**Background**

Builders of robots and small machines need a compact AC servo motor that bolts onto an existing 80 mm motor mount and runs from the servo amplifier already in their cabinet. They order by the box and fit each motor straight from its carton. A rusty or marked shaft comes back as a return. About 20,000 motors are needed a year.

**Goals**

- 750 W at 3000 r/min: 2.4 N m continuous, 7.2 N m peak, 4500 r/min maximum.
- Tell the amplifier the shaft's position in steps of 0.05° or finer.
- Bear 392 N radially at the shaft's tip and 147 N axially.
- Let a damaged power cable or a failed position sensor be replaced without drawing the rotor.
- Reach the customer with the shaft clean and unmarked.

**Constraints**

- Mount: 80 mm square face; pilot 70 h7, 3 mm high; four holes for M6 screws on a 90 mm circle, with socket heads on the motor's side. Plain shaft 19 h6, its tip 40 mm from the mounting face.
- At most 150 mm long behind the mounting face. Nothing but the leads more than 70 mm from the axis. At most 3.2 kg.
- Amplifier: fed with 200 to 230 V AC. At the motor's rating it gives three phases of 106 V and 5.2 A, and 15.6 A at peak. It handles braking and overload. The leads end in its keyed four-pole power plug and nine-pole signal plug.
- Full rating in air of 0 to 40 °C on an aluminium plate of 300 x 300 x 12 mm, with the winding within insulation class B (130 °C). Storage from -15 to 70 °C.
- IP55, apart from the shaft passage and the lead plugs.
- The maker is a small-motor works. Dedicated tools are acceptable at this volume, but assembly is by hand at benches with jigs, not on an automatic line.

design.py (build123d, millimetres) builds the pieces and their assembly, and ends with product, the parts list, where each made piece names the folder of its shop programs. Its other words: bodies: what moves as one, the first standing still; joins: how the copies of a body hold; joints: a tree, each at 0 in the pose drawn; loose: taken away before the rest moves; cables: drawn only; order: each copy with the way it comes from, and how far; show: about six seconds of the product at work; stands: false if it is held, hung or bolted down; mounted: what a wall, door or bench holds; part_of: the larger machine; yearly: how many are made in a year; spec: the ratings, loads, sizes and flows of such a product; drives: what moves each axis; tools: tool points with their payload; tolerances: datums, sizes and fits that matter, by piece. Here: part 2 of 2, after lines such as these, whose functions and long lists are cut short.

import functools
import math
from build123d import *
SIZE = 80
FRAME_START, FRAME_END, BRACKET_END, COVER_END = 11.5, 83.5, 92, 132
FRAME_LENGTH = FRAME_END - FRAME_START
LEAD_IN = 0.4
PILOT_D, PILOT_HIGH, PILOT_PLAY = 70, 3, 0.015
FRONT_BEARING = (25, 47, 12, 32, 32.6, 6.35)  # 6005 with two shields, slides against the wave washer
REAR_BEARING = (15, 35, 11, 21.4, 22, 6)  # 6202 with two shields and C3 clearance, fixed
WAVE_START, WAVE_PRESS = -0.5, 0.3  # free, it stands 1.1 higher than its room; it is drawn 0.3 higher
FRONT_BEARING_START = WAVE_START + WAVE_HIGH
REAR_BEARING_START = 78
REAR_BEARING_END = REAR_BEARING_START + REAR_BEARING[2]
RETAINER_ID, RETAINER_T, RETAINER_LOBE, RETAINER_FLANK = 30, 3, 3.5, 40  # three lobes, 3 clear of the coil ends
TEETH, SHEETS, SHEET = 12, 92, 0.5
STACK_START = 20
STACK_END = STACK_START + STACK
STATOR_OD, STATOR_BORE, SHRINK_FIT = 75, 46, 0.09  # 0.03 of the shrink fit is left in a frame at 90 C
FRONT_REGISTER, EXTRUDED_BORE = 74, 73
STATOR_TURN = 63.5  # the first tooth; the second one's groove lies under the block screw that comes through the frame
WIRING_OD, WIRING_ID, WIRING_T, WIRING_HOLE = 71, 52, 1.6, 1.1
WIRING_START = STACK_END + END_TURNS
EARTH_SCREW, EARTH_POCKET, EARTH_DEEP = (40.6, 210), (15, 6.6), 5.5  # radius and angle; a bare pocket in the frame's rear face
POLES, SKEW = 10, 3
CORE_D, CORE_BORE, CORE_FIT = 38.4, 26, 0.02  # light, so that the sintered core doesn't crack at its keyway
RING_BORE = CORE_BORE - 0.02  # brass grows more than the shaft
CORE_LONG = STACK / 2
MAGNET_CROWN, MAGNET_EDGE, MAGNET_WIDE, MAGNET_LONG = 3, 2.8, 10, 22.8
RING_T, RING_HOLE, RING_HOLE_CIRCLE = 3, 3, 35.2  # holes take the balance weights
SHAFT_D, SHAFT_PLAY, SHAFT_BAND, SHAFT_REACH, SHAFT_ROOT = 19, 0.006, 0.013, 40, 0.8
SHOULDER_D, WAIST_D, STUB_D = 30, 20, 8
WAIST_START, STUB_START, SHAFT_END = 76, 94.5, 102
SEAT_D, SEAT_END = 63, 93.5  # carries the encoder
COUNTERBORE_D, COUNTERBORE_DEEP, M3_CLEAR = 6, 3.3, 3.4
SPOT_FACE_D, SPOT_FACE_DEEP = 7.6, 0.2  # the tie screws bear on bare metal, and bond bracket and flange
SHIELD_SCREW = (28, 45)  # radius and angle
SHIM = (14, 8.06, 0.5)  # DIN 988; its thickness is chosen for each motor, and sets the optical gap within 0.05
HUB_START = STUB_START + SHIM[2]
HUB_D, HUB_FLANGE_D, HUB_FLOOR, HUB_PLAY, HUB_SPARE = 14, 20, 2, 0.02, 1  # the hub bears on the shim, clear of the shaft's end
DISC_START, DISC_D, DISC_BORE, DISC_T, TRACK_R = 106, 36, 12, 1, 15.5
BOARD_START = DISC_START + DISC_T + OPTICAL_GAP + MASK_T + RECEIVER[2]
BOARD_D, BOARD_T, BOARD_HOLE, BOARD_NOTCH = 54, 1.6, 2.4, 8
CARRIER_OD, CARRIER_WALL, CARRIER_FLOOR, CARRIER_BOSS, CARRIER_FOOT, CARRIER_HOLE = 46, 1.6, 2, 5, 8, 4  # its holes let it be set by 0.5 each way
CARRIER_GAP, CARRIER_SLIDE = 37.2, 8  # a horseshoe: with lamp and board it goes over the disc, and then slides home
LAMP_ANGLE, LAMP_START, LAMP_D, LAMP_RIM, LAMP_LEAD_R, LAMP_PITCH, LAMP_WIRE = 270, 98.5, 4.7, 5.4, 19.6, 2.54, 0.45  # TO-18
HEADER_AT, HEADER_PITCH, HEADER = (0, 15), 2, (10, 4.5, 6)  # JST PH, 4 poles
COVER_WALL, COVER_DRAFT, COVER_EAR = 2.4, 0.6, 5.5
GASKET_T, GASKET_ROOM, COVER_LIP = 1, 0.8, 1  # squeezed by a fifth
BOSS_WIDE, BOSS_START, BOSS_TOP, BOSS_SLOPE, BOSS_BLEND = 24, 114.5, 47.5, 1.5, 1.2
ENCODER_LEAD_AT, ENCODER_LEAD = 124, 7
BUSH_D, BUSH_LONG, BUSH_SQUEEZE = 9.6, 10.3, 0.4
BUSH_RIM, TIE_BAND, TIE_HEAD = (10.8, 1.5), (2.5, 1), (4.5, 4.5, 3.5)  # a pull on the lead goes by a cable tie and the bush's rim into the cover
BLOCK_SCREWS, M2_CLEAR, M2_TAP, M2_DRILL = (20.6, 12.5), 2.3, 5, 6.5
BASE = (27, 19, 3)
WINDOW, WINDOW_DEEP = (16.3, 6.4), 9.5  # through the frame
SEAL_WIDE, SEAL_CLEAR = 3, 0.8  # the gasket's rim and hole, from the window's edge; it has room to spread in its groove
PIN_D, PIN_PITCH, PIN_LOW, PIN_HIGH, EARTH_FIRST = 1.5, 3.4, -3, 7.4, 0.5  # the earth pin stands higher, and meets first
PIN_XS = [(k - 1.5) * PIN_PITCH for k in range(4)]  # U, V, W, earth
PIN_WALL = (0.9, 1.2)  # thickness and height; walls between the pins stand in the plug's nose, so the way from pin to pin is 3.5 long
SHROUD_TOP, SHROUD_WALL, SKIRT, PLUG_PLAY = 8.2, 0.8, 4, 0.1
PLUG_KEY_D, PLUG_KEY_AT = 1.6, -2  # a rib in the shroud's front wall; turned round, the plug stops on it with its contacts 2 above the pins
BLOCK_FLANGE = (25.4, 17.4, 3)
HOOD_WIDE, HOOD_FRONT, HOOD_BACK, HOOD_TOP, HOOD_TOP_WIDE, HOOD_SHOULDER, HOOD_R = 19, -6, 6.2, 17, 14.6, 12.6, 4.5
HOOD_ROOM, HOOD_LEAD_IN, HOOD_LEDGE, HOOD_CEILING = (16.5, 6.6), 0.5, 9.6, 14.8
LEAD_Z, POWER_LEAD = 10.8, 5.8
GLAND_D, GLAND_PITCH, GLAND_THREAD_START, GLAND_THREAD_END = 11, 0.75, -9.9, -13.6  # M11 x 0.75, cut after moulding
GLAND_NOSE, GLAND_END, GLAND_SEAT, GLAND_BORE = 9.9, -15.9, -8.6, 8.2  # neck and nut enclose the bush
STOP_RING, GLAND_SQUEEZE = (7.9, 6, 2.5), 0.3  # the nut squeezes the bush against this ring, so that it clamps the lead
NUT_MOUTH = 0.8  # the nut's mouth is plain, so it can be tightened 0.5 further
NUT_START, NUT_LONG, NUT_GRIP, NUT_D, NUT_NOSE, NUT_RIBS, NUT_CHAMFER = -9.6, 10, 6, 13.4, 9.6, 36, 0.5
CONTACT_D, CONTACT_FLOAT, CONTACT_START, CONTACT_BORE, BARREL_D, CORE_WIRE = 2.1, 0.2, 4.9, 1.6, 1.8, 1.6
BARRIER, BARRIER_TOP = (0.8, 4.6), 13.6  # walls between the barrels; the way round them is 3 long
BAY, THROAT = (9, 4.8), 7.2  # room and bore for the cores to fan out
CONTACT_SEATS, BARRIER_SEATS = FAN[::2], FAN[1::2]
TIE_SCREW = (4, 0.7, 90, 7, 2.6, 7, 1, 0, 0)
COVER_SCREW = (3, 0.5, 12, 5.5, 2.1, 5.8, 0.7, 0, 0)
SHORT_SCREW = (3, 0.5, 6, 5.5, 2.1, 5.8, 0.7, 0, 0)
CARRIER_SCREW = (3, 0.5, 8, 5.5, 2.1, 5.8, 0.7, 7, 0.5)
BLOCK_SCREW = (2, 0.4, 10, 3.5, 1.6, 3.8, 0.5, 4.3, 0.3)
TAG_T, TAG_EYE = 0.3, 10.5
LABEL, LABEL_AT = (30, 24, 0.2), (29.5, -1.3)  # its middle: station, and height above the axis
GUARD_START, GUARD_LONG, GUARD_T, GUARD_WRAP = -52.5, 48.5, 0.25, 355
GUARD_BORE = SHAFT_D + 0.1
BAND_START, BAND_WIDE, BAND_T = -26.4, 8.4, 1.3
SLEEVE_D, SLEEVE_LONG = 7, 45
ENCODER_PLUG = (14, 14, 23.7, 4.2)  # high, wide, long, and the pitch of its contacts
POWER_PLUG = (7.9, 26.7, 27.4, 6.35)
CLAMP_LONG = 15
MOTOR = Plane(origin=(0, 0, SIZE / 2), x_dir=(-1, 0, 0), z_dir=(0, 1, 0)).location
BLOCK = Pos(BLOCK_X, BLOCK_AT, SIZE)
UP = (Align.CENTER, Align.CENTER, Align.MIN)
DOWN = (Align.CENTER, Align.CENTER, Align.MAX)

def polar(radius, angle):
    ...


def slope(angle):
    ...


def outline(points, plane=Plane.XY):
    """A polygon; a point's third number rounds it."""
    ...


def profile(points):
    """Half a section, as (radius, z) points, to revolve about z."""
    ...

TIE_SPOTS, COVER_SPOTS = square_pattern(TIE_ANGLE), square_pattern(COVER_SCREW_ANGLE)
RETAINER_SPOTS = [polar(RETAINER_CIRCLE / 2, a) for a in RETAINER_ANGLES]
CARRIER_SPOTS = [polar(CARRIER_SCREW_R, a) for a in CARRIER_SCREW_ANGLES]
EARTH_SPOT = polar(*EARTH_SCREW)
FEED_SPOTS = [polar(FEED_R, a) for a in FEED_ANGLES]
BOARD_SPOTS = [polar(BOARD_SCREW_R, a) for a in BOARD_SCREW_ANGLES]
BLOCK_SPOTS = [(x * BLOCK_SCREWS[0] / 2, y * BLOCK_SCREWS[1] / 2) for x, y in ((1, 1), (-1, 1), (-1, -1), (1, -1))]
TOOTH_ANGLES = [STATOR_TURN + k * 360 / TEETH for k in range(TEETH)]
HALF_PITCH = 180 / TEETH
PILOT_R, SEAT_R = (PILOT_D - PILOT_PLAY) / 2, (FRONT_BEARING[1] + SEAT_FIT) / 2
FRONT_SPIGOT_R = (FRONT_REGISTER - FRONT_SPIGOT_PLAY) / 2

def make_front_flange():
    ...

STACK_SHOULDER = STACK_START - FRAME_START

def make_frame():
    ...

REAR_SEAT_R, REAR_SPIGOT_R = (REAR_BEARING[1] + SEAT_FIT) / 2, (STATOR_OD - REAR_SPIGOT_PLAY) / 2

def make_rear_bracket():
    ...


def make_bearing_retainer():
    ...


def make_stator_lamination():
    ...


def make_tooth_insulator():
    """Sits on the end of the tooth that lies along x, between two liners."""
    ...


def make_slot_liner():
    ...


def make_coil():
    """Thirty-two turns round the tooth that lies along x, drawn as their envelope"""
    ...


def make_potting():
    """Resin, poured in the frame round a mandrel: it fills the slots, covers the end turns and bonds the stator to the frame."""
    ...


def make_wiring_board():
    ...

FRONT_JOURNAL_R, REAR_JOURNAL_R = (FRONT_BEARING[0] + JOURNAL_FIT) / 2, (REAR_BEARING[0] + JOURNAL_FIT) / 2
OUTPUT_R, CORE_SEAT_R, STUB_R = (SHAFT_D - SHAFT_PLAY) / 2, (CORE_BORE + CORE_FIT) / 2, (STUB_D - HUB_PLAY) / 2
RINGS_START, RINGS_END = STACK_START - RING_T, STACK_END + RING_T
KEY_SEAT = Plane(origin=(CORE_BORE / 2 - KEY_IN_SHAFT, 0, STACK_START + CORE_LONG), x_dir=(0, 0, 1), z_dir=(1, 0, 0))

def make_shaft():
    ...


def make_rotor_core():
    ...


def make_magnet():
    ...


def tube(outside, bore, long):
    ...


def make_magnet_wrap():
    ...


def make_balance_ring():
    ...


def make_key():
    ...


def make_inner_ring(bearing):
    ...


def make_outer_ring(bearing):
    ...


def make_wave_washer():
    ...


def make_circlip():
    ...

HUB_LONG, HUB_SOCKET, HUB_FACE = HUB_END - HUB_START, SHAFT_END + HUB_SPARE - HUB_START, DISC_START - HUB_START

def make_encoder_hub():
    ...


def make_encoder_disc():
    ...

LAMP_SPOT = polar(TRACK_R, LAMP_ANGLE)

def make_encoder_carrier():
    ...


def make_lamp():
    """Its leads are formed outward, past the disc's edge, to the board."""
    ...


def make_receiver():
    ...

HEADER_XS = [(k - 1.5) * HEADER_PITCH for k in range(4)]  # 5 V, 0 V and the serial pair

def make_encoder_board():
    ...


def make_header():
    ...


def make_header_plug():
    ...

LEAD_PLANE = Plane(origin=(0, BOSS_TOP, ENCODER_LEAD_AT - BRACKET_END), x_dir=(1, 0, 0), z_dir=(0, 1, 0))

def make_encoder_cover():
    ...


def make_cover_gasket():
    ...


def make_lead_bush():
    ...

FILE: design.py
def make_cable_tie():
    """Drawn tight round the encoder lead, its tail cut off."""
    with BuildPart() as tie:
        Cylinder(ENCODER_LEAD / 2 + TIE_BAND[1], TIE_BAND[0], align=DOWN)
        with Locations((0, ENCODER_LEAD / 2, 0)):
            Box(TIE_HEAD[0], TIE_HEAD[2], TIE_HEAD[1], align=(Align.CENTER, Align.MIN, Align.MAX))
        Hole(ENCODER_LEAD / 2)
    return tie.part


# ---------------------------------------------------------------- Power connector
def oval(grow):
    """The frame's window, grown all round."""
    return WINDOW[0] + 2 * grow, WINDOW[1] + 2 * grow


SHROUD_IN = -PLUG_PLAY - SHROUD_WALL  # how far the shroud's inside lies from the window's edge
PIN_PLACES = [Pos(x, 0, PIN_LOW + EARTH_FIRST * (x == PIN_XS[3])) for x in PIN_XS]


def make_socket_base():
    with BuildPart() as base:
        with BuildSketch():
            RectangleRounded(BASE[0], BASE[1], 1)
        extrude(amount=BASE[2], taper=2)
        with BuildSketch(Plane.XY.offset(BASE[2] - GASKET_ROOM)):
            SlotOverall(*oval(SEAL_WIDE + 0.3))
            SlotOverall(*oval(-PLUG_PLAY), mode=Mode.SUBTRACT)
        extrude(amount=GASKET_ROOM, mode=Mode.SUBTRACT)  # the gasket's groove
        for start, long in ((BASE[2], SHROUD_TOP - BASE[2]), (0, -SKIRT)):
            with BuildSketch(Plane.XY.offset(start)):
                SlotOverall(*oval(-PLUG_PLAY))
            extrude(amount=long, taper=0.6)
            with BuildSketch(Plane.XY.offset(start)):
                SlotOverall(*oval(SHROUD_IN))
            extrude(amount=long, taper=-0.6, mode=Mode.SUBTRACT)
        chamfer(base.faces().sort_by(Axis.Z)[-1].inner_wires()[0].edges(), LEAD_IN)
        with Locations((0, PLUG_KEY_AT, BASE[2])):
            Cone(PLUG_KEY_D / 2, PLUG_KEY_D / 2 - 0.05, SHROUD_TOP - BASE[2], align=UP)
        for start, long in ((BASE[2], PIN_WALL[1]), (0, -SKIRT)):  # walls between the pins, and between their solder joints
            with BuildSketch(Plane.XY.offset(start)):
                with GridLocations(PIN_PITCH, 1, 3, 1):
                    Rectangle(PIN_WALL[0], WINDOW[1] - 1)
            extrude(amount=long, taper=0.6)
        with Locations(*[(x, 0) for x in PIN_XS]):
            Hole(PIN_D / 2)  # the pins are moulded in
        with Locations(*BLOCK_SPOTS):
            Hole(M2_CLEAR / 2)
    return base.part


def make_block_gasket():
    with BuildPart() as gasket:
        with BuildSketch():
            SlotOverall(*oval(SEAL_WIDE))
            SlotOverall(*oval(SEAL_CLEAR), mode=Mode.SUBTRACT)
        extrude(amount=GASKET_T)
    return gasket.part


def make_socket_pin():
    with BuildPart() as pin:
        Cylinder(PIN_D / 2, PIN_HIGH - PIN_LOW, align=UP)
        chamfer(pin.edges().filter_by(GeomType.CIRCLE), 0.25)
    return pin.part


GLAND = Plane(origin=(0, 0, LEAD_Z), x_dir=(1, 0, 0), z_dir=(0, -1, 0))  # its z runs out along the lead
BLOCK_DECK = BASE[2] + BLOCK_FLANGE[2]


def hood_room():
    """Holds the plug insert under a ledge, and the cores above it."""
    with BuildPart() as room:
        with BuildSketch(Plane.XY.offset(BASE[2])):
            RectangleRounded(*HOOD_ROOM, 2.5)
        extrude(amount=HOOD_LEDGE - BASE[2], taper=0.7)
        with BuildSketch(Plane.XY.offset(BASE[2])):
            RectangleRounded(HOOD_ROOM[0] + 2 * HOOD_LEAD_IN, HOOD_ROOM[1] + 2 * HOOD_LEAD_IN, 2.5 + HOOD_LEAD_IN)
        extrude(amount=2 * HOOD_LEAD_IN, taper=45)
        with BuildSketch(Plane.XY.offset(BASE[2])):
            RectangleRounded(*BAY, 1, align=(Align.CENTER, Align.MAX))
        extrude(amount=HOOD_CEILING - BASE[2], taper=0.6)
        with BuildSketch(Plane.XY.offset(HOOD_LEDGE)):
            with Locations((0, -0.2)):
                RectangleRounded(HOOD_ROOM[0] - 2, HOOD_ROOM[1] - 1, 2)
        extrude(amount=HOOD_CEILING - HOOD_LEDGE, taper=2)
        with Locations(*[(x, 0, HOOD_CEILING) for x in PIN_XS]):
            Cone(0.6, 0.7, HOOD_CEILING - LEAD_Z - BARREL_D / 2 - 0.1, align=DOWN, mode=Mode.SUBTRACT)  # a peg keeps each contact down
    return room.part


@functools.cache
def make_power_block():
    half, lean = HOOD_WIDE / 2, (HOOD_TOP - BLOCK_DECK) * slope(1.5)
    with BuildPart() as block:
        extrude(outline([(-half, BLOCK_DECK), (half, BLOCK_DECK), (half - 0.2, HOOD_SHOULDER, 1), (HOOD_TOP_WIDE / 2, HOOD_TOP, 1), (-HOOD_TOP_WIDE / 2, HOOD_TOP, 1), (0.2 - half, HOOD_SHOULDER, 1)], Plane.XZ), HOOD_WIDE, both=True)
        extrude(outline([(HOOD_FRONT, BLOCK_DECK), (HOOD_BACK, BLOCK_DECK), (HOOD_BACK - lean, HOOD_TOP + 0.1, HOOD_R), (HOOD_FRONT + lean, HOOD_TOP + 0.1, 0.8)], Plane.YZ), HOOD_WIDE, both=True, mode=Mode.INTERSECT)
        with Locations(*[(x, y, BLOCK_DECK) for x, y in BLOCK_SPOTS]):
            Cone(2.3, 2.6, HOOD_TOP - BLOCK_DECK, align=UP, mode=Mode.SUBTRACT)  # room for the screw heads
        with BuildSketch(Plane.XY.offset(BASE[2])):
            RectangleRounded(*BLOCK_FLANGE[:2], 2)
        extrude(amount=BLOCK_FLANGE[2], taper=2)
        with Locations(GLAND.offset(-HOOD_FRONT - 1)):
            Cone(GLAND_D / 2 + 0.1, GLAND_D / 2, HOOD_FRONT - NUT_START - 0.5, align=UP)
        with Locations(GLAND.offset(-HOOD_FRONT)):
            Cylinder(GLAND_D / 2, HOOD_FRONT - GLAND_THREAD_END, align=UP)  # M11 x 0.75
        with Locations(GLAND.offset(-GLAND_THREAD_END)):
            Cone(GLAND_D / 2, GLAND_NOSE / 2, GLAND_PITCH / 2, align=UP)
            Cylinder(GLAND_NOSE / 2, GLAND_THREAD_END - GLAND_END, align=UP)
        with Locations((0, HOOD_FRONT + 0.5, LEAD_Z + GLAND_D / 2 - 0.5)):
            Box(1.4, 2.8, 1.1, align=(Align.CENTER, Align.MAX, Align.MIN))  # rib on the neck
        add(hood_room(), mode=Mode.SUBTRACT)
        with Locations(GLAND.offset(-GLAND_END)):
            Cone(GLAND_BORE / 2 - 0.08, GLAND_BORE / 2, GLAND_SEAT - GLAND_END, align=DOWN, mode=Mode.SUBTRACT)
            Cone(THROAT / 2 - 0.08, THROAT / 2 + 0.06, -GLAND_END - 3, align=DOWN, mode=Mode.SUBTRACT)
        with Locations(*BLOCK_SPOTS):
            Cylinder(M2_CLEAR / 2, BLOCK_DECK, align=UP, mode=Mode.SUBTRACT)
        with Locations((0, -2.4, HOOD_TOP)):
            Cone(0.5, 0.7, 0.3, align=DOWN, mode=Mode.SUBTRACT)  # dimple
    return block.part


NOSE_END, COLLAR_START = BASE[2] + 0.15, SHROUD_TOP + 0.15


def make_plug_insert():
    with BuildPart() as insert:
        with BuildSketch(Plane.XY.offset(COLLAR_START)):
            SlotOverall(*oval(SHROUD_IN - PLUG_PLAY))
        extrude(amount=NOSE_END - COLLAR_START, taper=0.6)
        chamfer(insert.faces().sort_by(Axis.Z)[0].edges(), LEAD_IN - 0.1)
        with Locations((0, PLUG_KEY_AT, NOSE_END)):
            Cone(PLUG_KEY_D / 2 + PLUG_PLAY + 0.05, PLUG_KEY_D / 2 + PLUG_PLAY, COLLAR_START - NOSE_END, align=UP, mode=Mode.SUBTRACT)
            Cone(PLUG_KEY_D / 2 + PLUG_PLAY + LEAD_IN, PLUG_KEY_D / 2, PLUG_PLAY + LEAD_IN, align=UP, mode=Mode.SUBTRACT)
        with BuildSketch(Plane.XY.offset(COLLAR_START)):
            RectangleRounded(HOOD_ROOM[0] - 0.3, HOOD_ROOM[1] - 0.3, 2.5)
            Rectangle(BAY[0] / 3, BAY[1] - 0.3, align=(Align.CENTER, Align.MAX))  # this tongue fits the hood one way only
        extrude(amount=HOOD_LEDGE - COLLAR_START)
        with BuildSketch(Plane.XY.offset(HOOD_LEDGE)):
            with Locations(*BARRIER_SEATS):
                Rectangle(BARRIER[0] + 0.1, BARRIER[1])
        extrude(amount=BARRIER_TOP - HOOD_LEDGE, taper=0.6)
        with Locations(*[(x, 0, CONTACT_START) for x in PIN_XS]):
            Cone((CONTACT_D + CONTACT_FLOAT) / 2, (CONTACT_D + CONTACT_FLOAT) / 2 + 0.05, HOOD_LEDGE - CONTACT_START, align=UP, mode=Mode.SUBTRACT)  # the contacts float, and find their pins
        with Locations((0, 0, NOSE_END)):
            with GridLocations(PIN_PITCH, 1, 3, 1):
                Box(PIN_WALL[0] + 2 * PLUG_PLAY, WINDOW[1], PIN_WALL[1], align=UP, mode=Mode.SUBTRACT)
        with Locations(*[(x, 0, NOSE_END) for x in PIN_XS]):
            Cylinder(PIN_D / 2 + PLUG_PLAY, CONTACT_START - NOSE_END, align=UP, mode=Mode.SUBTRACT)
    return insert.part


def make_plug_contact():
    """A socket contact whose crimp barrel lies across its top."""
    with BuildPart() as contact:
        with Locations((0, 0, CONTACT_START)):
            Cylinder(CONTACT_D / 2, LEAD_Z - CONTACT_START - 0.3, align=UP)
            Cylinder(CONTACT_BORE / 2, PIN_HIGH + EARTH_FIRST - CONTACT_START + 0.5, align=UP, mode=Mode.SUBTRACT)
            with PolarLocations(PIN_D / 2 - 0.025, 4):
                Box(0.2, 0.4, 1.6, align=(Align.MIN, Align.CENTER, Align.MIN))  # four tines bear on the pin
        with Locations(GLAND.offset(-1.2)):
            Cylinder(BARREL_D / 2, 2.4, align=UP)
    return contact.part


NUT_THREAD, NUT_BORE, NUT_POCKET, NUT_CONE, NUT_HOLE = 5.6, 6.8, 8.2, 8.8, POWER_LEAD + 0.6


def nut_moulding():
    crest, root, step, core = NUT_D / 2, NUT_D / 2 - 0.25, 360 / NUT_RIBS, (GLAND_D - GLAND_PITCH) / 2
    with BuildPart() as nut:
        extrude(outline([polar(r, step * (k + f)) for k in range(NUT_RIBS) for r, f in ((root, 0), (crest, 0.3), (crest, 0.7))]), NUT_LONG, taper=0.6)
        revolve(profile([(0, 0), (crest - NUT_CHAMFER, 0), (crest + NUT_CHAMFER, 2 * NUT_CHAMFER), (crest + NUT_CHAMFER, NUT_GRIP - 0.3), (crest, NUT_GRIP - 0.3), (NUT_NOSE / 2, NUT_LONG), (0, NUT_LONG)]), Axis.Z, mode=Mode.INTERSECT)
        revolve(profile([(0, 0), (GLAND_D / 2 + 0.1, 0), (GLAND_D / 2 + 0.1, NUT_MOUTH), (core, NUT_MOUTH), (core, NUT_BORE), (GLAND_BORE / 2 + 0.1, NUT_BORE), (GLAND_BORE / 2, NUT_POCKET),
                         (NUT_HOLE / 2, NUT_CONE), (NUT_HOLE / 2, NUT_LONG), (0, NUT_LONG)]), Axis.Z, mode=Mode.SUBTRACT)
    return nut.part


def make_gland_nut():
    with BuildPart() as nut:
        add(nut_moulding())
        Cylinder(GLAND_D / 2, NUT_THREAD, align=UP, mode=Mode.SUBTRACT)  # M11 x 0.75
    return nut.part


GLAND_BUSH_START = GLAND_SEAT - STOP_RING[2]
GLAND_BUSH_LONG = GLAND_BUSH_START - NUT_START + NUT_POCKET + GLAND_SQUEEZE  # to its shoulder


def make_gland_bush():
    """Tight on the lead, and longer than its room: the nut's cone squeezes it against the stop ring."""
    outer, bore, tip = GLAND_BORE / 2, (POWER_LEAD - GLAND_SQUEEZE) / 2, GLAND_BUSH_LONG + NUT_CONE - NUT_POCKET
    with BuildPart() as bush:
        revolve(profile([(bore, 0), (outer - 0.08, 0), (outer, GLAND_BUSH_LONG), (NUT_HOLE / 2, tip), (bore, tip)]), Axis.Z)
    return bush.part


def make_stop_ring():
    """Slides along the lead onto the seat in the block's neck, and backs the bush."""
    return tube(*STOP_RING)


# ---------------------------------------------------------------- Label, guard, fasteners and lead ends
def make_rating_label():
    with BuildPart() as label:
        with BuildSketch():
            RectangleRounded(*LABEL[:2], 0.5)
        extrude(amount=LABEL[2])
    return label.part


def make_shaft_guard():
    inner = GUARD_BORE / 2
    with BuildPart() as guard:
        revolve(profile([(inner, 0), (inner + GUARD_T, 0), (inner + GUARD_T, GUARD_LONG), (inner, GUARD_LONG)]), Axis.Z, GUARD_WRAP)
    return guard.part


def make_rubber_band():
    inner, half = GUARD_BORE / 2 + GUARD_T - 0.1, BAND_WIDE / 2
    outer = inner + BAND_T + 0.1
    with BuildPart() as band:
        revolve(profile([(inner, 0), (outer, 0, 0.4), (outer, half - 0.3), (outer - 0.3, half), (outer, half + 0.3), (outer, BAND_WIDE, 0.4), (inner, BAND_WIDE)]), Axis.Z)  # two turns
    return band.part


def cross_recess(head, top):
    with BuildPart() as recess:
        with BuildSketch(Plane.XY.offset(top)):
            Rectangle(0.6 * head, 0.13 * head)
            Rectangle(0.13 * head, 0.6 * head)
        extrude(amount=-0.28 * head)
        with Locations((0, 0, top)):
            Cone(0.08 * head, 0.29 * head, 0.28 * head, align=DOWN, mode=Mode.INTERSECT)
    return recess.part


def make_washer_screw(screw):
    """A pan head screw with captive washers, which bear on z = 0."""
    d, pitch, long, head, high, washer, thick, plain, under = screw
    neck = under + thick
    tip, top = neck - long, neck + high
    seat = [(plain / 2, 0), (plain / 2, under)] if plain else []
    with BuildPart() as part:
        revolve(profile([(0, tip), (d / 2 - 0.6 * pitch, tip), (d / 2, tip + 0.6 * pitch), (d / 2, 0), *seat, (washer / 2, under), (washer / 2, neck - 0.15),
                         (head / 2 - 0.3, neck), (head / 2, neck + 0.15), (head / 2, top, 0.6 * high), (0, top)]), Axis.Z)
        add(cross_recess(head, top), mode=Mode.SUBTRACT)
    return part.part


def make_socket_screw(long):
    """ISO 4762 M3"""
    with BuildPart() as screw:
        revolve(profile([(0, -long), (1.15, -long), (1.5, 0.35 - long), (1.5, 0), (2.75, 0), (2.75, 2.7), (2.5, 3), (0, 3)]), Axis.Z)
        with BuildSketch(Plane.XY.offset(3)):
            RegularPolygon(1.25, 6, major_radius=False)
        extrude(amount=-1.65, mode=Mode.SUBTRACT)
    return screw.part


def make_board_screw():
    """Tapping screw 2.2 x 6.5"""
    with BuildPart() as screw:
        revolve(profile([(0, -6.5), (0.2, -6.5), (1.1, -4.75), (1.1, 0), (2.1, 0), (2.1, 1.8, 0.8), (0, 1.8)]), Axis.Z)
        add(cross_recess(4.2, 1.8), mode=Mode.SUBTRACT)
    return screw.part


def make_earth_tag():
    with BuildPart() as tag:
        with BuildSketch():
            Circle(2.75)
            SlotCenterPoint((TAG_EYE / 2, 0), (TAG_EYE, 0), 3)
            Circle(1.6, mode=Mode.SUBTRACT)
            with Locations((TAG_EYE, 0)):
                Circle(0.7, mode=Mode.SUBTRACT)
        extrude(amount=TAG_T)
    return tag.part


def make_lead_sleeve():
    return tube(SLEEVE_D, POWER_LEAD, SLEEVE_LONG)


def make_lead_plug(plug, rows, columns):
    """A keyed housing with a latch; the lead enters at z = 0."""
    high, wide, long, pitch = plug
    with BuildPart() as housing:
        with BuildSketch():
            RectangleRounded(high, wide, 0.8)
        extrude(amount=long - 9)
        with BuildSketch(Plane.XY.offset(long - 9)):
            with GridLocations(pitch, pitch, rows, columns):
                RectangleRounded(pitch - 0.6, pitch - 0.6, 0.8)
                Circle(pitch / 2 - 1.2, mode=Mode.SUBTRACT)
        extrude(amount=9)
        extrude(outline([(high / 2 - 0.5, 6), (high / 2 + 1.2, 6), (high / 2 + 1.2, 2), (high / 2 + 2.4, 2), (high / 2 + 2.4, long - 3), (high / 2 + 0.6, long - 6), (high / 2 + 1.2, long - 6), (high / 2 + 1.2, 9), (high / 2 - 0.5, 9)], Plane.XZ), 1.7, both=True)
    return housing.part


def make_encoder_plug():
    wide = ENCODER_PLUG[0] + 0.6
    with BuildPart() as plug:
        with BuildSketch(Plane.XY.offset(CLAMP_LONG / 3)):
            RectangleRounded(wide, wide, 3)
        extrude(amount=2 * CLAMP_LONG / 3)  # cable clamp
        Cone(5, wide / 2 - 0.5, CLAMP_LONG / 3, align=UP)
        Hole(ENCODER_LEAD / 2)
        with Locations((0, 0, CLAMP_LONG)):
            add(make_lead_plug(ENCODER_PLUG, 3, 3))
    return plug.part


# ---------------------------------------------------------------- Places
def station(y, turn=0.0, spot=(0, 0)):
    return MOTOR * Pos(*spot, y) * Rot(0, 0, turn)


def point(place, *xyz):
    return list((place * Pos(*xyz)).position)


def heading(place, *xyz):
    return list((place * Pos(*xyz)).position - place.position)


FLIP = Rot(180, 0, 0)
KEY_TURN = 90
CORE_PLACES = [station(STACK_START, KEY_TURN), station(STACK_END, KEY_TURN) * FLIP]
NUT_PLACE = BLOCK * GLAND.offset(-NUT_START).location
CONTACT_PLACES = [BLOCK * seat for seat in CONTACT_SEATS]
EARTH_TAG = station(FRAME_END - EARTH_DEEP, 0, EARTH_SPOT)
SHIELD_TAG = station(SEAT_END, SHIELD_SCREW[1] + 82, polar(*SHIELD_SCREW))
HEADER_PLACE = station(BOARD_START + BOARD_T, 0, HEADER_AT)
SLEEVE_PLACE = Plane(origin=(-55.8, -35.6, 78.2), z_dir=(-5, -18, -3.5)).location
POWER_PLUG_PLACE = Plane(origin=(-80, -150, POWER_PLUG[0] / 2), x_dir=(0, 0, 1), z_dir=(0, -1, 0)).location
CLAMP_PLACE = Plane(origin=(43.3, -15.5, 68), z_dir=(-7, -9, -17)).location

if __name__ == "__main__":
    lamination, insulator, liner, coil, magnet = make_stator_lamination(), make_tooth_insulator(), make_slot_liner(), make_coil(), make_magnet()
    core, ring, pin, contact, tag = make_rotor_core(), make_balance_ring(), make_socket_pin(), make_plug_contact(), make_earth_tag()
    tie_screw, cover_screw, short_screw, carrier_screw, block_screw = map(make_washer_screw, (TIE_SCREW, COVER_SCREW, SHORT_SCREW, CARRIER_SCREW, BLOCK_SCREW))
    retainer_screw, board_screw = make_socket_screw(16), make_board_screw()
    assembly = Compound(children=[
        station(FRAME_START) * make_frame(),  # Frame-1
        station(0) * make_front_flange(),  # Front flange-1
        station(FRAME_END) * make_rear_bracket(),  # Rear bracket-1
        *[station(BRACKET_END - SPOT_FACE_DEEP, 0, spot) * tie_screw for spot in TIE_SPOTS],  # Tie screw
        *[station(STACK_START + k * SHEET, STATOR_TURN) * lamination for k in range(SHEETS)],  # Stator lamination
        *[end * Rot(0, 0, way * a) * insulator for end, way in ((station(STACK_END), 1), (station(STACK_START) * FLIP, -1)) for a in TOOTH_ANGLES],  # Tooth insulator
        *[station(STACK_START, a + HALF_PITCH) * liner for a in TOOTH_ANGLES],  # Slot liner
        *[station(STACK_START, a) * coil for a in TOOTH_ANGLES],  # Stator coil
        station(STACK_START, STATOR_TURN) * make_potting(),  # Stator potting-1
        station(WIRING_START) * make_wiring_board(),  # Wiring board-1
        station(0, KEY_TURN) * make_shaft(),  # Shaft-1
        station(0, KEY_TURN) * KEY_SEAT.location * make_key(),  # Rotor key-1
        *[place * core for place in CORE_PLACES],  # Rotor core
        *[place * Pos(0, 0, (CORE_LONG - MAGNET_LONG) / 2) * Rot(0, 0, SKEW / 2 + k * 360 / POLES) * magnet for place in CORE_PLACES for k in range(POLES)],  # Rotor magnet
        *[station(y) * ring for y in (RINGS_START, STACK_END)],  # Balance ring
        station(RINGS_START) * make_magnet_wrap(),  # Rotor wrap-1
        station(WAVE_START - WAVE_PRESS) * make_wave_washer(),  # Wave washer-1
        station(FRONT_BEARING_START) * make_inner_ring(FRONT_BEARING),  # Front bearing inner ring-1
        station(FRONT_BEARING_START) * make_outer_ring(FRONT_BEARING),  # Front bearing outer ring-1
        station(REAR_BEARING_START) * make_inner_ring(REAR_BEARING),  # Rear bearing inner ring-1
        station(REAR_BEARING_START) * make_outer_ring(REAR_BEARING),  # Rear bearing outer ring-1
        station(REAR_BEARING_END) * make_circlip(),  # Circlip-1
        station(REAR_BEARING_START - RETAINER_T) * make_bearing_retainer(),  # Bearing retainer-1
        *[station(SEAT_END - COUNTERBORE_DEEP, 0, spot) * retainer_screw for spot in RETAINER_SPOTS],  # Retainer screw, thread lock
        *[place * tag for place in (EARTH_TAG, SHIELD_TAG)],  # Earth tag
        *[place * Pos(0, 0, TAG_T) * short_screw for place in (EARTH_TAG, SHIELD_TAG)],  # Earth screw
        station(SEAT_END) * make_encoder_carrier(),  # Encoder carrier-1
        *[station(SEAT_END + CARRIER_FLOOR, 0, spot) * carrier_screw for spot in CARRIER_SPOTS],  # Carrier screw
        station(LAMP_START, LAMP_ANGLE, LAMP_SPOT) * make_lamp(),  # Encoder LED-1
        station(STUB_START) * tube(*SHIM),  # Encoder shim-1
        station(HUB_START) * make_encoder_hub(),  # Encoder hub-1
        station(DISC_START) * make_encoder_disc(),  # Encoder disc-1
        station(HUB_START + HUB_SOCKET + HUB_FLOOR) * make_socket_screw(8),  # Hub screw, thread lock-1
        station(BOARD_START) * make_encoder_board(),  # Encoder board-1
        station(BOARD_START, LAMP_ANGLE, LAMP_SPOT) * make_receiver(),  # Encoder receiver-1
        HEADER_PLACE * make_header(),  # Board header-1
        HEADER_PLACE * Pos(0, 0, 1.5) * make_header_plug(),  # Header plug-1
        *[station(BOARD_START + BOARD_T, 0, spot) * board_screw for spot in BOARD_SPOTS],  # Board screw
        station(BRACKET_END) * make_cover_gasket(),  # Cover gasket-1
        station(BRACKET_END) * make_encoder_cover(),  # Encoder cover-1
        station(BRACKET_END) * LEAD_PLANE.offset(-BUSH_LONG).location * make_lead_bush(),  # Lead bush-1
        station(BRACKET_END) * LEAD_PLANE.offset(-BUSH_LONG - BUSH_RIM[1]).location * make_cable_tie(),  # Cable tie-1
        *[station(BRACKET_END + COVER_EAR, 0, spot) * cover_screw for spot in COVER_SPOTS],  # Cover screw
        BLOCK * Pos(0, 0, BASE[2] - GASKET_ROOM) * make_block_gasket(),  # Block gasket-1
        BLOCK * make_socket_base(),  # Socket base-1
        *[BLOCK * place * pin for place in PIN_PLACES],  # Socket pin
        BLOCK * make_power_block(),  # Power block-1
        BLOCK * make_plug_insert(),  # Plug insert-1
        *[place * contact for place in CONTACT_PLACES],  # Plug contact
        BLOCK * GLAND.offset(-GLAND_SEAT).location * make_stop_ring(),  # Stop ring-1
        BLOCK * GLAND.offset(-GLAND_BUSH_START).location * make_gland_bush(),  # Gland bush-1
        NUT_PLACE * make_gland_nut(),  # Gland nut-1
        *[BLOCK * Pos(x, y, BLOCK_DECK) * block_screw for x, y in BLOCK_SPOTS],  # Block screw
        Plane(origin=(-SIZE / 2, LABEL_AT[0], SIZE / 2 + LABEL_AT[1]), x_dir=(0, -1, 0), z_dir=(-1, 0, 0)).location * make_rating_label(),  # Rating label-1
        station(GUARD_START, -90 + (360 - GUARD_WRAP) / 2) * make_shaft_guard(),  # Shaft guard-1
        station(BAND_START) * make_rubber_band(),  # Rubber band-1
        SLEEVE_PLACE * make_lead_sleeve(),  # Lead sleeve-1
        POWER_PLUG_PLACE * make_lead_plug(POWER_PLUG, 1, 4),  # Power plug-1
        CLAMP_PLACE * make_encoder_plug(),  # Encoder plug-1
    ])


def copies(name, count):
    return [f"{name}-{k + 1}" for k in range(count)]


def made(folder, material, finish, **more):
    return {"folder": folder, "material": material, "finish": finish, **more}


def bought(name, material, finish, grams, **more):
    return {"bought": name, "material": material, "finish": finish, "grams": grams, **more}


def washer_screw(screw, grams, coat=""):
    d, pitch, long, *_, thick, plain, under = screw
    name = f"JIS B 1188 pan head screw M{d} x {long} with captive {'spring and plain washers' if plain else 'spring washer'}{coat}"
    return bought(name, "steel", "zinc steel", grams, threads=[{"male": True, "d": d, "pitch": pitch, "from": [0, 0, 0], "to": [0, 0, under + thick - long]}])


def fit(radius, z, size, position=None):
    """A round face's band, about its size as drawn."""
    return {"at": [radius, 0, z], "size": size, **({"position": position} if position else {})}


def put(*names, way=(0, 1, 0), travel=30):
    return {"put": list(names), "from": list(way), "travel": travel}


def in_place(how, *names):
    return {"put": list(names), "in_place": how}


def within(x, y, z, *way):
    """A cable's point and direction, as seen from the rear."""
    return point(MOTOR, x, y, z), heading(MOTOR, *way)


def cable(d, finish, *through):
    return {"d": d, "finish": finish, "through": [["housing", *spot] for spot in through]}


REAR, FRONT, TOP = (0, 1, 0), (0, -1, 0), (0, 0, 1)
LAMINATIONS, INSULATORS, LINERS, COILS = copies("Stator lamination", SHEETS), copies("Tooth insulator", 2 * TEETH), copies("Slot liner", TEETH), copies("Stator coil", TEETH)
MAGNETS, PINS, CONTACTS = copies("Rotor magnet", 2 * POLES), copies("Socket pin", 4), copies("Plug contact", 4)
BLACK, SEALED = "#1d1e1e plastic", ", thread with a sealing coat"

# Supply rails. Both come from the servo amplifier, which also holds the fuses, thermal overload relay, forced stop and braking circuits.
#   Power: three phases of 106 V, 5.2 A rated and 15.6 A peak. Power plug (19 A) > lead 4 x 0.75 mm2 > plug contacts and socket pins (16 A)
#     > three slack leads > wiring board > twelve coils in star. The fourth core is the earth: contact > pin > wire > tag on the frame's bare metal.
#   Encoder: 5 V, 0.1 A, and one RS-485 pair. Encoder plug > shielded lead 4 x 0.2 mm2 > header > encoder board > LED and receiver.
#     The shield ends on a tag on the rear bracket's turned seat. The board's controller reports overheating. There is no brake or fan.
JACKET_R, LOOP_AT, LOOP_R = 31, 126, 9  # inside the cover
CORE_COLOURS = ("red plastic", "white plastic", "black plastic", "green plastic")

def tail(k, drop):
    """A lead is soldered along its pin's tail, and drops straight to this far under the frame's top."""
    beside = (PIN_D + CORE_WIRE) / 2 - 0.2
    return [(point(BLOCK, PIN_XS[k], beside + lift, z), (0, 0, -1)) for lift, z in ((0, PIN_LOW + 1.5), (0.1, -drop))]


def round_stator(radius, angle, y, way, inward=0.0):
    """A lead's point behind the wiring board; way is 1 where it runs counter-clockwise."""
    return within(*polar(radius, angle), y, *polar(1, angle + way * (90 + inward)), 0)


def feed(k):
    return within(*FEED_SPOTS[k], WIRING_START + WIRING_T, 0, 0, -1)


cables = [
    cable(POWER_LEAD, "black rubber", (point(BLOCK, 0, GLAND_SEAT, LEAD_Z), FRONT), (point(NUT_PLACE, 0, 0, NUT_LONG), FRONT), ([7.2, 41, 89], [-5, -10, -1.2]), ([-8.5, 17.9, 88], [-11, -10, -1]),
          ([-32.5, -1.4, 84], [-11, -10, -2.5]), (point(SLEEVE_PLACE, 0, 0, 0), heading(SLEEVE_PLACE, 0, 0, 1)), (point(SLEEVE_PLACE, 0, 0, SLEEVE_LONG), heading(SLEEVE_PLACE, 0, 0, 1)),
          ([-75, -110, 38], [-1, -4, -7]), (point(POWER_PLUG_PLACE, 0, 0, 0), FRONT)),
    *[cable(CORE_WIRE, colour, (point(BLOCK, x / 4, GLAND_SEAT, LEAD_Z + CORE_WIRE / 2 * (-1 if abs(x) > PIN_PITCH else 1)), REAR), (point(place, 0, -1.2, LEAD_Z), heading(place, 0, 1, 0)))
      for x, place, colour in zip(PIN_XS, CONTACT_PLACES, CORE_COLOURS)],
    cable(CORE_WIRE, CORE_COLOURS[0], *tail(0, 4), round_stator(30.2, 90, 77, -1), round_stator(33, 66, 80.3, -1), feed(0)),
    cable(CORE_WIRE, CORE_COLOURS[1], *tail(1, 6), round_stator(27.8, 96, 76.5, -1, -5), round_stator(28.8, 72, 78, -1, -5), round_stator(31, 55.5, 80.3, -1, -15), feed(1)),
    cable(CORE_WIRE, CORE_COLOURS[2], *tail(2, 9), round_stator(29.5, 132, 77, 1), round_stator(30.5, 151, 80.3, 1, -15), feed(2)),
    cable(CORE_WIRE, CORE_COLOURS[3], *tail(3, 8), round_stator(34, 139, 77, 1, -5), round_stator(35.5, 165, 78, 1), round_stator(35, 195, 79, 1, 5),
          (point(EARTH_TAG, TAG_EYE, 0, TAG_T + CORE_WIRE / 2 - 0.2), heading(EARTH_TAG, 1, -1, 0))),
    cable(ENCODER_LEAD, "black rubber", within(0, JACKET_R, ENCODER_LEAD_AT, 0, 1, 0), ([0, ENCODER_LEAD_AT, SIZE / 2 + BOSS_TOP], TOP), ([3, 112, 105.5], [2.5, -10, 9]), ([13, 89, 134], [4, -7, 10]), ([48, 50, 178], [7, -10, 1]), ([64, 3, 152], [-2, -5, -10]),
          ([55.4, -8, 120], [-2, -1, -10]), ([50.5, -10, 96], [-3, -1, -12]), (point(CLAMP_PLACE, 0, 0, 0), heading(CLAMP_PLACE, 0, 0, 1)), (point(CLAMP_PLACE, 0, 0, CLAMP_LONG), heading(CLAMP_PLACE, 0, 0, 1))),
    # Cores and shield lie in loops, so that the cover comes off far enough to reach the header and the tag.
    *[cable(1, colour, within(-x / 1.8, JACKET_R, ENCODER_LEAD_AT, 0, -1, 0), within(-2 * LOOP_R - 0.6 * x, 2, LOOP_AT, 0, -1, 0), within(-2 * LOOP_R - 0.6 * x, -LOOP_R, LOOP_AT, 0, -1, 0),
            within(-LOOP_R, -2 * LOOP_R - 0.6 * x, LOOP_AT, 1, 0, 0), within(0.6 * x, -LOOP_R, LOOP_AT, 0, 1, 0), within(x, HEADER_AT[1] - 6, LOOP_AT, 0, 1, 0), (point(HEADER_PLACE, x, 0, HEADER[2] + 1), FRONT))
      for x, colour in zip(HEADER_XS, ("red plastic", "black plastic", "blue plastic", "white plastic"))],
    cable(1, "green plastic", within(1.5, JACKET_R, ENCODER_LEAD_AT - 2, 0, -1, 0), within(22, 4, 122, 0, -1, 0), within(15, -5, 121, -1, 0, 0), within(8, 4, 120, 0, 1, 0), within(9, 19, 119, 0, 1, -0.3),
          within(10.5, 27.5, 109, 0, 0, -1), (point(SHIELD_TAG, TAG_EYE, 0, TAG_T), FRONT)),
]

product = {
    "name": "AC servo motor 750 W",
    "yearly": 20000,
    "part_of": "robot or machine axis",
    "pieces": {
        "Frame": made("frame", "aluminium 6063-T6", "#2c2e30 paint"),
        "Front flange": made("front_flange", "aluminium A380", "aluminium"),
        "Rear bracket": made("rear_bracket", "aluminium A380", "#141414 paint"),
        "Stator lamination": made("stator_lamination", "electrical steel M400-50A", "steel"),
        "Tooth insulator": made("tooth_insulator", "PBT-GF30 V0", "#e8e0c8 plastic"),
        "Slot liner": made("slot_liner", "PET", "#f0ead8 plastic"),
        "Wiring board": made("wiring_board", "FR4", "green plastic"),
        "Shaft": made("shaft", "steel C45", "bright steel"),
        "Rotor core": made("rotor_core", "sintered steel", "steel"),
        "Balance ring": made("balance_ring", "brass C260", "brass"),
        "Bearing retainer": made("bearing_retainer", "structural steel S355", "zinc steel"),
        "Encoder carrier": made("encoder_carrier", "PBT-GF30", "#e6dac0 plastic"),
        "Encoder hub": made("encoder_hub", "brass C360", "brass"),
        "Encoder board": made("encoder_board", "FR4", "green plastic"),
        "Encoder cover": made("encoder_cover", "PBT-GF30 V0", "#282929 plastic"),
        "Cover gasket": made("cover_gasket", "rubber NBR", "black rubber"),
        "Lead bush": made("lead_bush", "rubber NBR", "black rubber"),
        "Socket base": made("socket_base", "PBT-GF30 V0", BLACK),
        "Block gasket": made("block_gasket", "rubber NBR", "black rubber"),
        "Power block": made("power_block", "PBT-GF30 V0", BLACK, threads=[{"male": True, "d": GLAND_D, "pitch": GLAND_PITCH, "from": [0, GLAND_THREAD_START, LEAD_Z], "to": [0, GLAND_THREAD_END, LEAD_Z]}]),
        "Plug insert": made("plug_insert", "PBT-GF30 V0", BLACK),
        "Gland bush": made("gland_bush", "rubber NBR", "black rubber"),
        "Gland nut": made("gland_nut", "PA6", BLACK, threads=[{"male": False, "d": GLAND_D, "pitch": GLAND_PITCH, "from": [0, 0, NUT_MOUTH], "to": [0, 0, NUT_THREAD]}]),
        "Rating label": made("rating_label", "PET", "white plastic"),
        "Shaft guard": made("shaft_guard", "PET", "clear"),
        "Stator coil": bought("enamelled copper wire 0.75 mm, grade 2, 4 m, wound in 32 turns", "copper", "copper", 16),
        "Stator potting": bought("filled epoxy potting resin, class B, poured", "epoxy", "#4a3c2c plastic", 70),
        "Rotor magnet": bought("NdFeB N48SH arc magnet 22.8 x 10 x 3, nickel plated", "neodymium", "nickel", 5),
        "Rotor wrap": bought("glass fibre and epoxy banding tape, wound 0.3 thick", "glass fibre", "#c8b878 plastic", 4),
        "Rotor key": bought("parallel key DIN6885 A 4 x 4 x 20, steel C45", "steel C45", "bright steel", 2.4),
        "Front bearing inner ring": {"bought": "BEARING 6005"},
        "Front bearing outer ring": {"bought": "BEARING 6005"},
        "Rear bearing inner ring": {"bought": "BEARING 6202"},
        "Rear bearing outer ring": {"bought": "BEARING 6202"},
        "Wave washer": bought("wave spring washer for a bearing seat of 47, 46.6 x 39.2 x 0.6, 3.3 high, 90 N at 2.2", "spring steel", "bright steel", 2.3, flexible=True),
        "Circlip": bought("shaft circlip DIN 471 15 x 1, groove 14.3 x 1.1", "spring steel", "blackened spring steel", 0.7),
        "Encoder shim": bought("shim ring 8 x 14 x 0.5, steel, DIN 988", "steel strip, cold rolled", "steel", 0.4),
        "Encoder disc": bought("optical encoder disc 36 x 12 x 1, chrome on glass, 2500 lines with index and commutation tracks", "glass", "clear", 2.3),
        "Encoder LED": bought("collimated infrared LED 850 nm, TO-18, 20 mA", "steel", "gold", 0.4),
        "Encoder receiver": bought("six-channel photodiode receiver chip with mask, for optical encoders, 3.3 V", "epoxy", "black plastic", 0.2),
        "Board header": bought("JST PH header B4B-PH-K, 4 poles, 2 A", "PA6", "white plastic", 0.3),
        "Header plug": bought("JST PH plug PHR-4 with crimp contacts, 2 A", "PA6", "white plastic", 0.3),
        "Socket pin": bought("contact pin 1.5 x 10.4, gold-plated brass, 16 A", "brass", "gold", 0.16),
        "Plug contact": bought("flag crimp socket contact for 1.5 mm pins, 0.75 mm2, 16 A", "phosphor bronze", "gold", 0.15),
        "Stop ring": bought("cable gland pressure ring 7.9 x 6 x 2.5, for a cable of 5.8", "brass", "tin", 0.44),
        "Earth tag": bought("solder tag M3, straight", "brass", "tin", 0.1),
        "Tie screw": washer_screw(TIE_SCREW, 8),
        "Cover screw": washer_screw(COVER_SCREW, 1, SEALED),  # one of their holes opens into the earth pocket
        "Carrier screw": washer_screw(CARRIER_SCREW, 0.9),
        "Earth screw": washer_screw(SHORT_SCREW, 0.7),
        "Block screw": washer_screw(BLOCK_SCREW, 0.3, SEALED),  # two of their holes go through the frame's wall
        "Retainer screw, thread lock": {"bought": "ISO4762 M3x16"},
        "Hub screw, thread lock": {"bought": "ISO4762 M3x8"},
        "Board screw": {"bought": "TAPPING 2.2x6.5"},
        "Rubber band": bought("rubber band 40 x 4 x 1.3, wound twice", "rubber NR", "#c07a28 rubber", 0.7),
        "Cable tie": bought("cable tie 2.5 x 100, heat-stabilised, 80 N, cut short", "PA6", "white plastic", 0.1),
        "Lead sleeve": bought("PVC marker sleeve 7 x 5.8", "PVC", "#8c8c88 plastic", 0.8),
        "Power plug": bought("Universal MATE-N-LOK plug 1-480702-0, keyed, 4 poles with pins, 19 A 600 V", "PA6", "white plastic", 6),
        "Encoder plug": bought("Mini-Universal MATE-N-LOK plug 1-172169-9, 9 poles with pins and cable clamp", "PA6", "black plastic", 9),
    },
    "bodies": {
        "housing": ["Frame-1"],
        "rotor": ["Shaft-1", "Rotor key-1", *copies("Rotor core", 2), *MAGNETS, *copies("Balance ring", 2), "Rotor wrap-1", "Front bearing inner ring-1", "Rear bearing inner ring-1", "Circlip-1",
                  "Encoder shim-1", "Encoder hub-1", "Encoder disc-1", "Hub screw, thread lock-1"],
        "guard": ["Shaft guard-1", "Rubber band-1"],
    },
    "joins": [
        # Flange and bracket meet the frame metal to metal; a bead of sealant round each spigot and the earth pocket is not drawn
        *[[sheet, below, "weld"] for sheet, below in zip(LAMINATIONS[1:], LAMINATIONS)],  # by laser, along the six grooves
        *[[sheet, "Frame-1", "press"] for sheet in LAMINATIONS[2:]],  # shrunk in; the first two lie over the shoulder's relief
        *[[name, "Stator potting-1", "glue"] for name in (*INSULATORS, *LINERS, *COILS, LAMINATIONS[0], LAMINATIONS[-1], "Frame-1")],
        *[[name, "Wiring board-1", "solder"] for name in COILS],
        ["Socket base-1", "Frame-1", "glue"],  # bonded and sealed, so it stays when the block is pulled off
        *[[name, "Shaft-1", "press"] for name in (*copies("Rotor core", 2), *copies("Balance ring", 2), "Front bearing inner ring-1", "Rear bearing inner ring-1")],
        *[[name, f"Rotor core-{k // POLES + 1}", "glue"] for k, name in enumerate(MAGNETS)],
        *[["Rotor wrap-1", name, "glue"] for name in copies("Balance ring", 2)],  # it is bonded to the magnets' crowns too
        ["Circlip-1", "Shaft-1", "snap"],
        ["Encoder disc-1", "Encoder hub-1", "glue"],
        ["Encoder LED-1", "Encoder carrier-1", "glue"],
        ["Plug insert-1", "Power block-1", "glue"],
        *[[name, "Encoder board-1", "solder"] for name in ("Encoder LED-1", "Encoder receiver-1", "Board header-1")],
        ["Header plug-1", "Board header-1", "press"],  # held by its contacts and a friction lock
        ["Lead bush-1", "Encoder cover-1", "press"],
        *[["Socket base-1", name, "overmould"] for name in PINS],
        ["Rating label-1", "Frame-1", "glue"],
        ["Rubber band-1", "Shaft guard-1", "tie"],  # stretched round it
    ],
    "joints": [
        {"name": "shaft", "type": "hinge", "on": "housing", "moves": "rotor", "at": [0, 0, SIZE / 2], "axis": list(FRONT)},
        {"name": "guard", "type": "slide", "on": "rotor", "moves": "guard", "at": [0, -PILOT_HIGH, SIZE / 2], "axis": list(FRONT), "range": [0, 45], "loose": True},  # no axis: shipping film that the band pulls onto the shaft, drawn with play
    ],
    "drives": [{"joint": "shaft", "by": ["Stator coil-1", "Rotor magnet-1"], "rated": 2.4, "peak": 7.2, "speed": 4500 * 6, "brake": False}],
    "tools": [{"on": "Shaft-1", "at": [0, -SHAFT_REACH, SIZE / 2], "payload_kg": 40}],  # the allowed radial load of 392 N
    "stands": False,
    "mounted": ["Front flange-1"],  # by four M6 screws, to a plate that also takes its heat
    "cables": cables,
    "order": [
        {"group": "stator", "steps": [
            *[put(sheet, travel=5) for sheet in LAMINATIONS],  # gauged to length on a mandrel, pressed and welded
            put(*LINERS, travel=55),
            put(*INSULATORS[:TEETH], travel=10),
            put(*INSULATORS[TEETH:], way=FRONT, travel=10),
            in_place("wound", *COILS),  # neighbours are wound opposite ways
            put("Wiring board-1", travel=10)]},
        {"put": ["Frame-1"]},
        put("@stator", travel=75),  # into the hot frame, key in its groove
        in_place("poured", "Stator potting-1"),
        {"group": "socket", "steps": [{"put": ["Socket base-1"]}, put(*PINS, way=TOP, travel=15)]},  # the pins already stand in the mould
        put("@socket", way=TOP, travel=15),  # its four leads go ahead through the window
        put("Earth tag-1", travel=10),
        put("Earth screw-1", travel=15),
        {"group": "rotor", "steps": [
            {"put": ["Shaft-1"]},
            put("Balance ring-1", travel=90),
            put("Rotor key-1", way=TOP, travel=10),
            put("Rotor core-1", travel=90),
            put(*MAGNETS[:POLES], travel=50),
            put("Rotor core-2", travel=70),
            put(*MAGNETS[POLES:], travel=30),
            put("Balance ring-2", travel=45),
            in_place("wound", "Rotor wrap-1"),
            put("Bearing retainer-1"),
            put("Rear bearing inner ring-1", "Rear bearing outer ring-1"),
            put("Circlip-1", travel=20),
            put("Rear bracket-1"),
            put(*copies("Retainer screw, thread lock", 3))]},
        put("@rotor", travel=140),  # a jig holds the shaft between its centres, clear of the bore, until the flange is on
        put("Front bearing inner ring-1", "Front bearing outer ring-1", way=FRONT, travel=60),
        {"group": "flange", "steps": [{"put": ["Front flange-1"]}, put("Wave washer-1", travel=20)]},  # the washer lies in grease
        put("@flange", way=FRONT, travel=60),
        put(*copies("Tie screw", 4), travel=100),
        {"group": "reader", "steps": [
            {"put": ["Encoder carrier-1"]},
            put("Encoder LED-1"),
            {"group": "board", "steps": [{"put": ["Encoder board-1"]}, put("Encoder receiver-1", way=FRONT, travel=10), put("Board header-1", travel=10)]},
            put("@board", travel=15),
            put(*copies("Board screw", len(BOARD_SPOTS)), travel=15)]},
        put("Encoder shim-1", travel=15),  # chosen from the gauged heights of shaft, hub and reader
        put("Encoder hub-1", travel=15),
        put("Hub screw, thread lock-1", travel=15),
        put("Encoder disc-1", travel=10),  # centred by its track, within 0.005
        {"put": ["@reader"], "path": [[0, 0, -CARRIER_SLIDE], [0, 30, 0]]},  # set on its signals before it is screwed down; the zero is then stored in its controller
        put(*copies("Carrier screw", 2)),
        put("Earth tag-2"),
        put("Earth screw-2"),
        put("Header plug-1", travel=15),
        put("Cover gasket-1", travel=35),
        {"group": "cover", "steps": [{"put": ["Encoder cover-1"]}, put("Lead bush-1", way=(0, 0, -1), travel=15), in_place("tied", "Cable tie-1")]},
        put("@cover", travel=45),
        put(*copies("Cover screw", 4), travel=50),
        put("Block gasket-1", way=TOP, travel=10),
        {"group": "block", "steps": [
            {"group": "insert", "steps": [{"put": ["Plug insert-1"]}, put(*CONTACTS, way=TOP, travel=12)]},
            {"put": ["Power block-1"]},
            put("@insert", way=(0, 0, -1), travel=15),
            put("Stop ring-1", way=FRONT, travel=15),
            put("Gland bush-1", way=FRONT, travel=15),
            put("Gland nut-1", way=FRONT, travel=15)]},
        put("@block", way=TOP, travel=15),
        put(*copies("Block screw", 4), way=TOP, travel=25),
        put("Lead sleeve-1", way=heading(SLEEVE_PLACE, 0, 0, 1)),
        put("Power plug-1", way=FRONT),
        put("Encoder plug-1", way=(1, 0, 0)),
        put("Rating label-1", way=(-1, 0, 0), travel=10),
        put("Shaft guard-1", way=FRONT, travel=45),
        in_place("wound", "Rubber band-1"),
    ],
    "show": [{"move": {"guard": 45}, "seconds": 1}, {"move": {"shaft": 1080}, "seconds": 2.5}, {"move": {"shaft": 900}, "seconds": 0.8}, {"move": {"shaft": 0}, "seconds": 1.7}],
    "tolerances": {
        "Shaft": {"general": "ISO 2768-mK", "datums": [[REAR_JOURNAL_R + 1.5, 0, REAR_BEARING_START], [REAR_JOURNAL_R, 0, REAR_BEARING_END - 3]],
                  "features": [fit(OUTPUT_R, -SHAFT_REACH / 2, [SHAFT_PLAY - SHAFT_BAND, SHAFT_PLAY], 0.02), fit(FRONT_JOURNAL_R, FRONT_BEARING_START + 3, "js5", 0.01), fit(REAR_JOURNAL_R, REAR_BEARING_END - 3, "js5"), fit(STUB_R, SHAFT_END - 3, "js6", 0.01),
                               fit(CORE_SEAT_R, STACK_START + 5, "js5", 0.02)]},
        "Encoder hub": {"general": "ISO 2768-fH", "datums": [[HUB_D / 2 - 1, 0, 0], [STUB_D / 2, 0, HUB_SOCKET / 2]], "features": [fit(STUB_D / 2, HUB_SOCKET / 2, "H7")]},
        "Rotor core": {"features": [fit(-CORE_BORE / 2, CORE_LONG / 2, "JS6")]},
        "Balance ring": {"features": [fit(RING_BORE / 2, RING_T / 2, "JS7")]},
        "Front flange": {"general": "ISO 2768-mK", "datums": [[SIZE / 2 - 1, 0, FRAME_START], [FRONT_SPIGOT_R, 0, FRAME_START + 1]],
                         "features": [fit(FRONT_SPIGOT_R, FRAME_START + 1, "js6"), fit(SEAT_R, FRAME_START / 2, "JS6", 0.02), fit(PILOT_R, -PILOT_HIGH / 2, "js7", 0.04)]},
        "Frame": {"general": "ISO 2768-mK", "datums": [[SIZE / 2 - 1, 0, FRAME_LENGTH], [STATOR_OD / 2, 0, FRAME_LENGTH / 2]],
                  "features": [fit(STATOR_OD / 2, FRAME_LENGTH / 2, "JS7"), fit(FRONT_REGISTER / 2, STACK_SHOULDER / 2, "JS7", 0.02)]},
        "Rear bracket": {"general": "ISO 2768-mK", "datums": [[SIZE / 2 - 1, 0, 0], [REAR_SPIGOT_R, 0, -1]], "features": [fit(REAR_SPIGOT_R, -1, "js6"), fit(REAR_SEAT_R, 0, "JS6", 0.02)]},
    },
    "spec": {
        "grams": 2900, "volts": 106, "watts": 750, "ip": 55, "rpm": 4500, "celsius": [-15, 70],  # in store; it runs in air of 0 to 40 C
        # The watts are at the shaft; the IP number leaves out the shaft passage and the lead plugs.
        "mates": [["Front flange-1", "PCD 90"]],
        "loads": [{"on": "Shaft-1", "newtons": 392, "way": [0, 0, -1], "at": [0, -SHAFT_REACH, SIZE / 2]}, {"on": "Shaft-1", "newtons": 147, "way": list(REAR), "at": [0, -SHAFT_REACH, SIZE / 2]},
                  {"joint": "shaft", "newton_metres": 7.2}],
    },
}
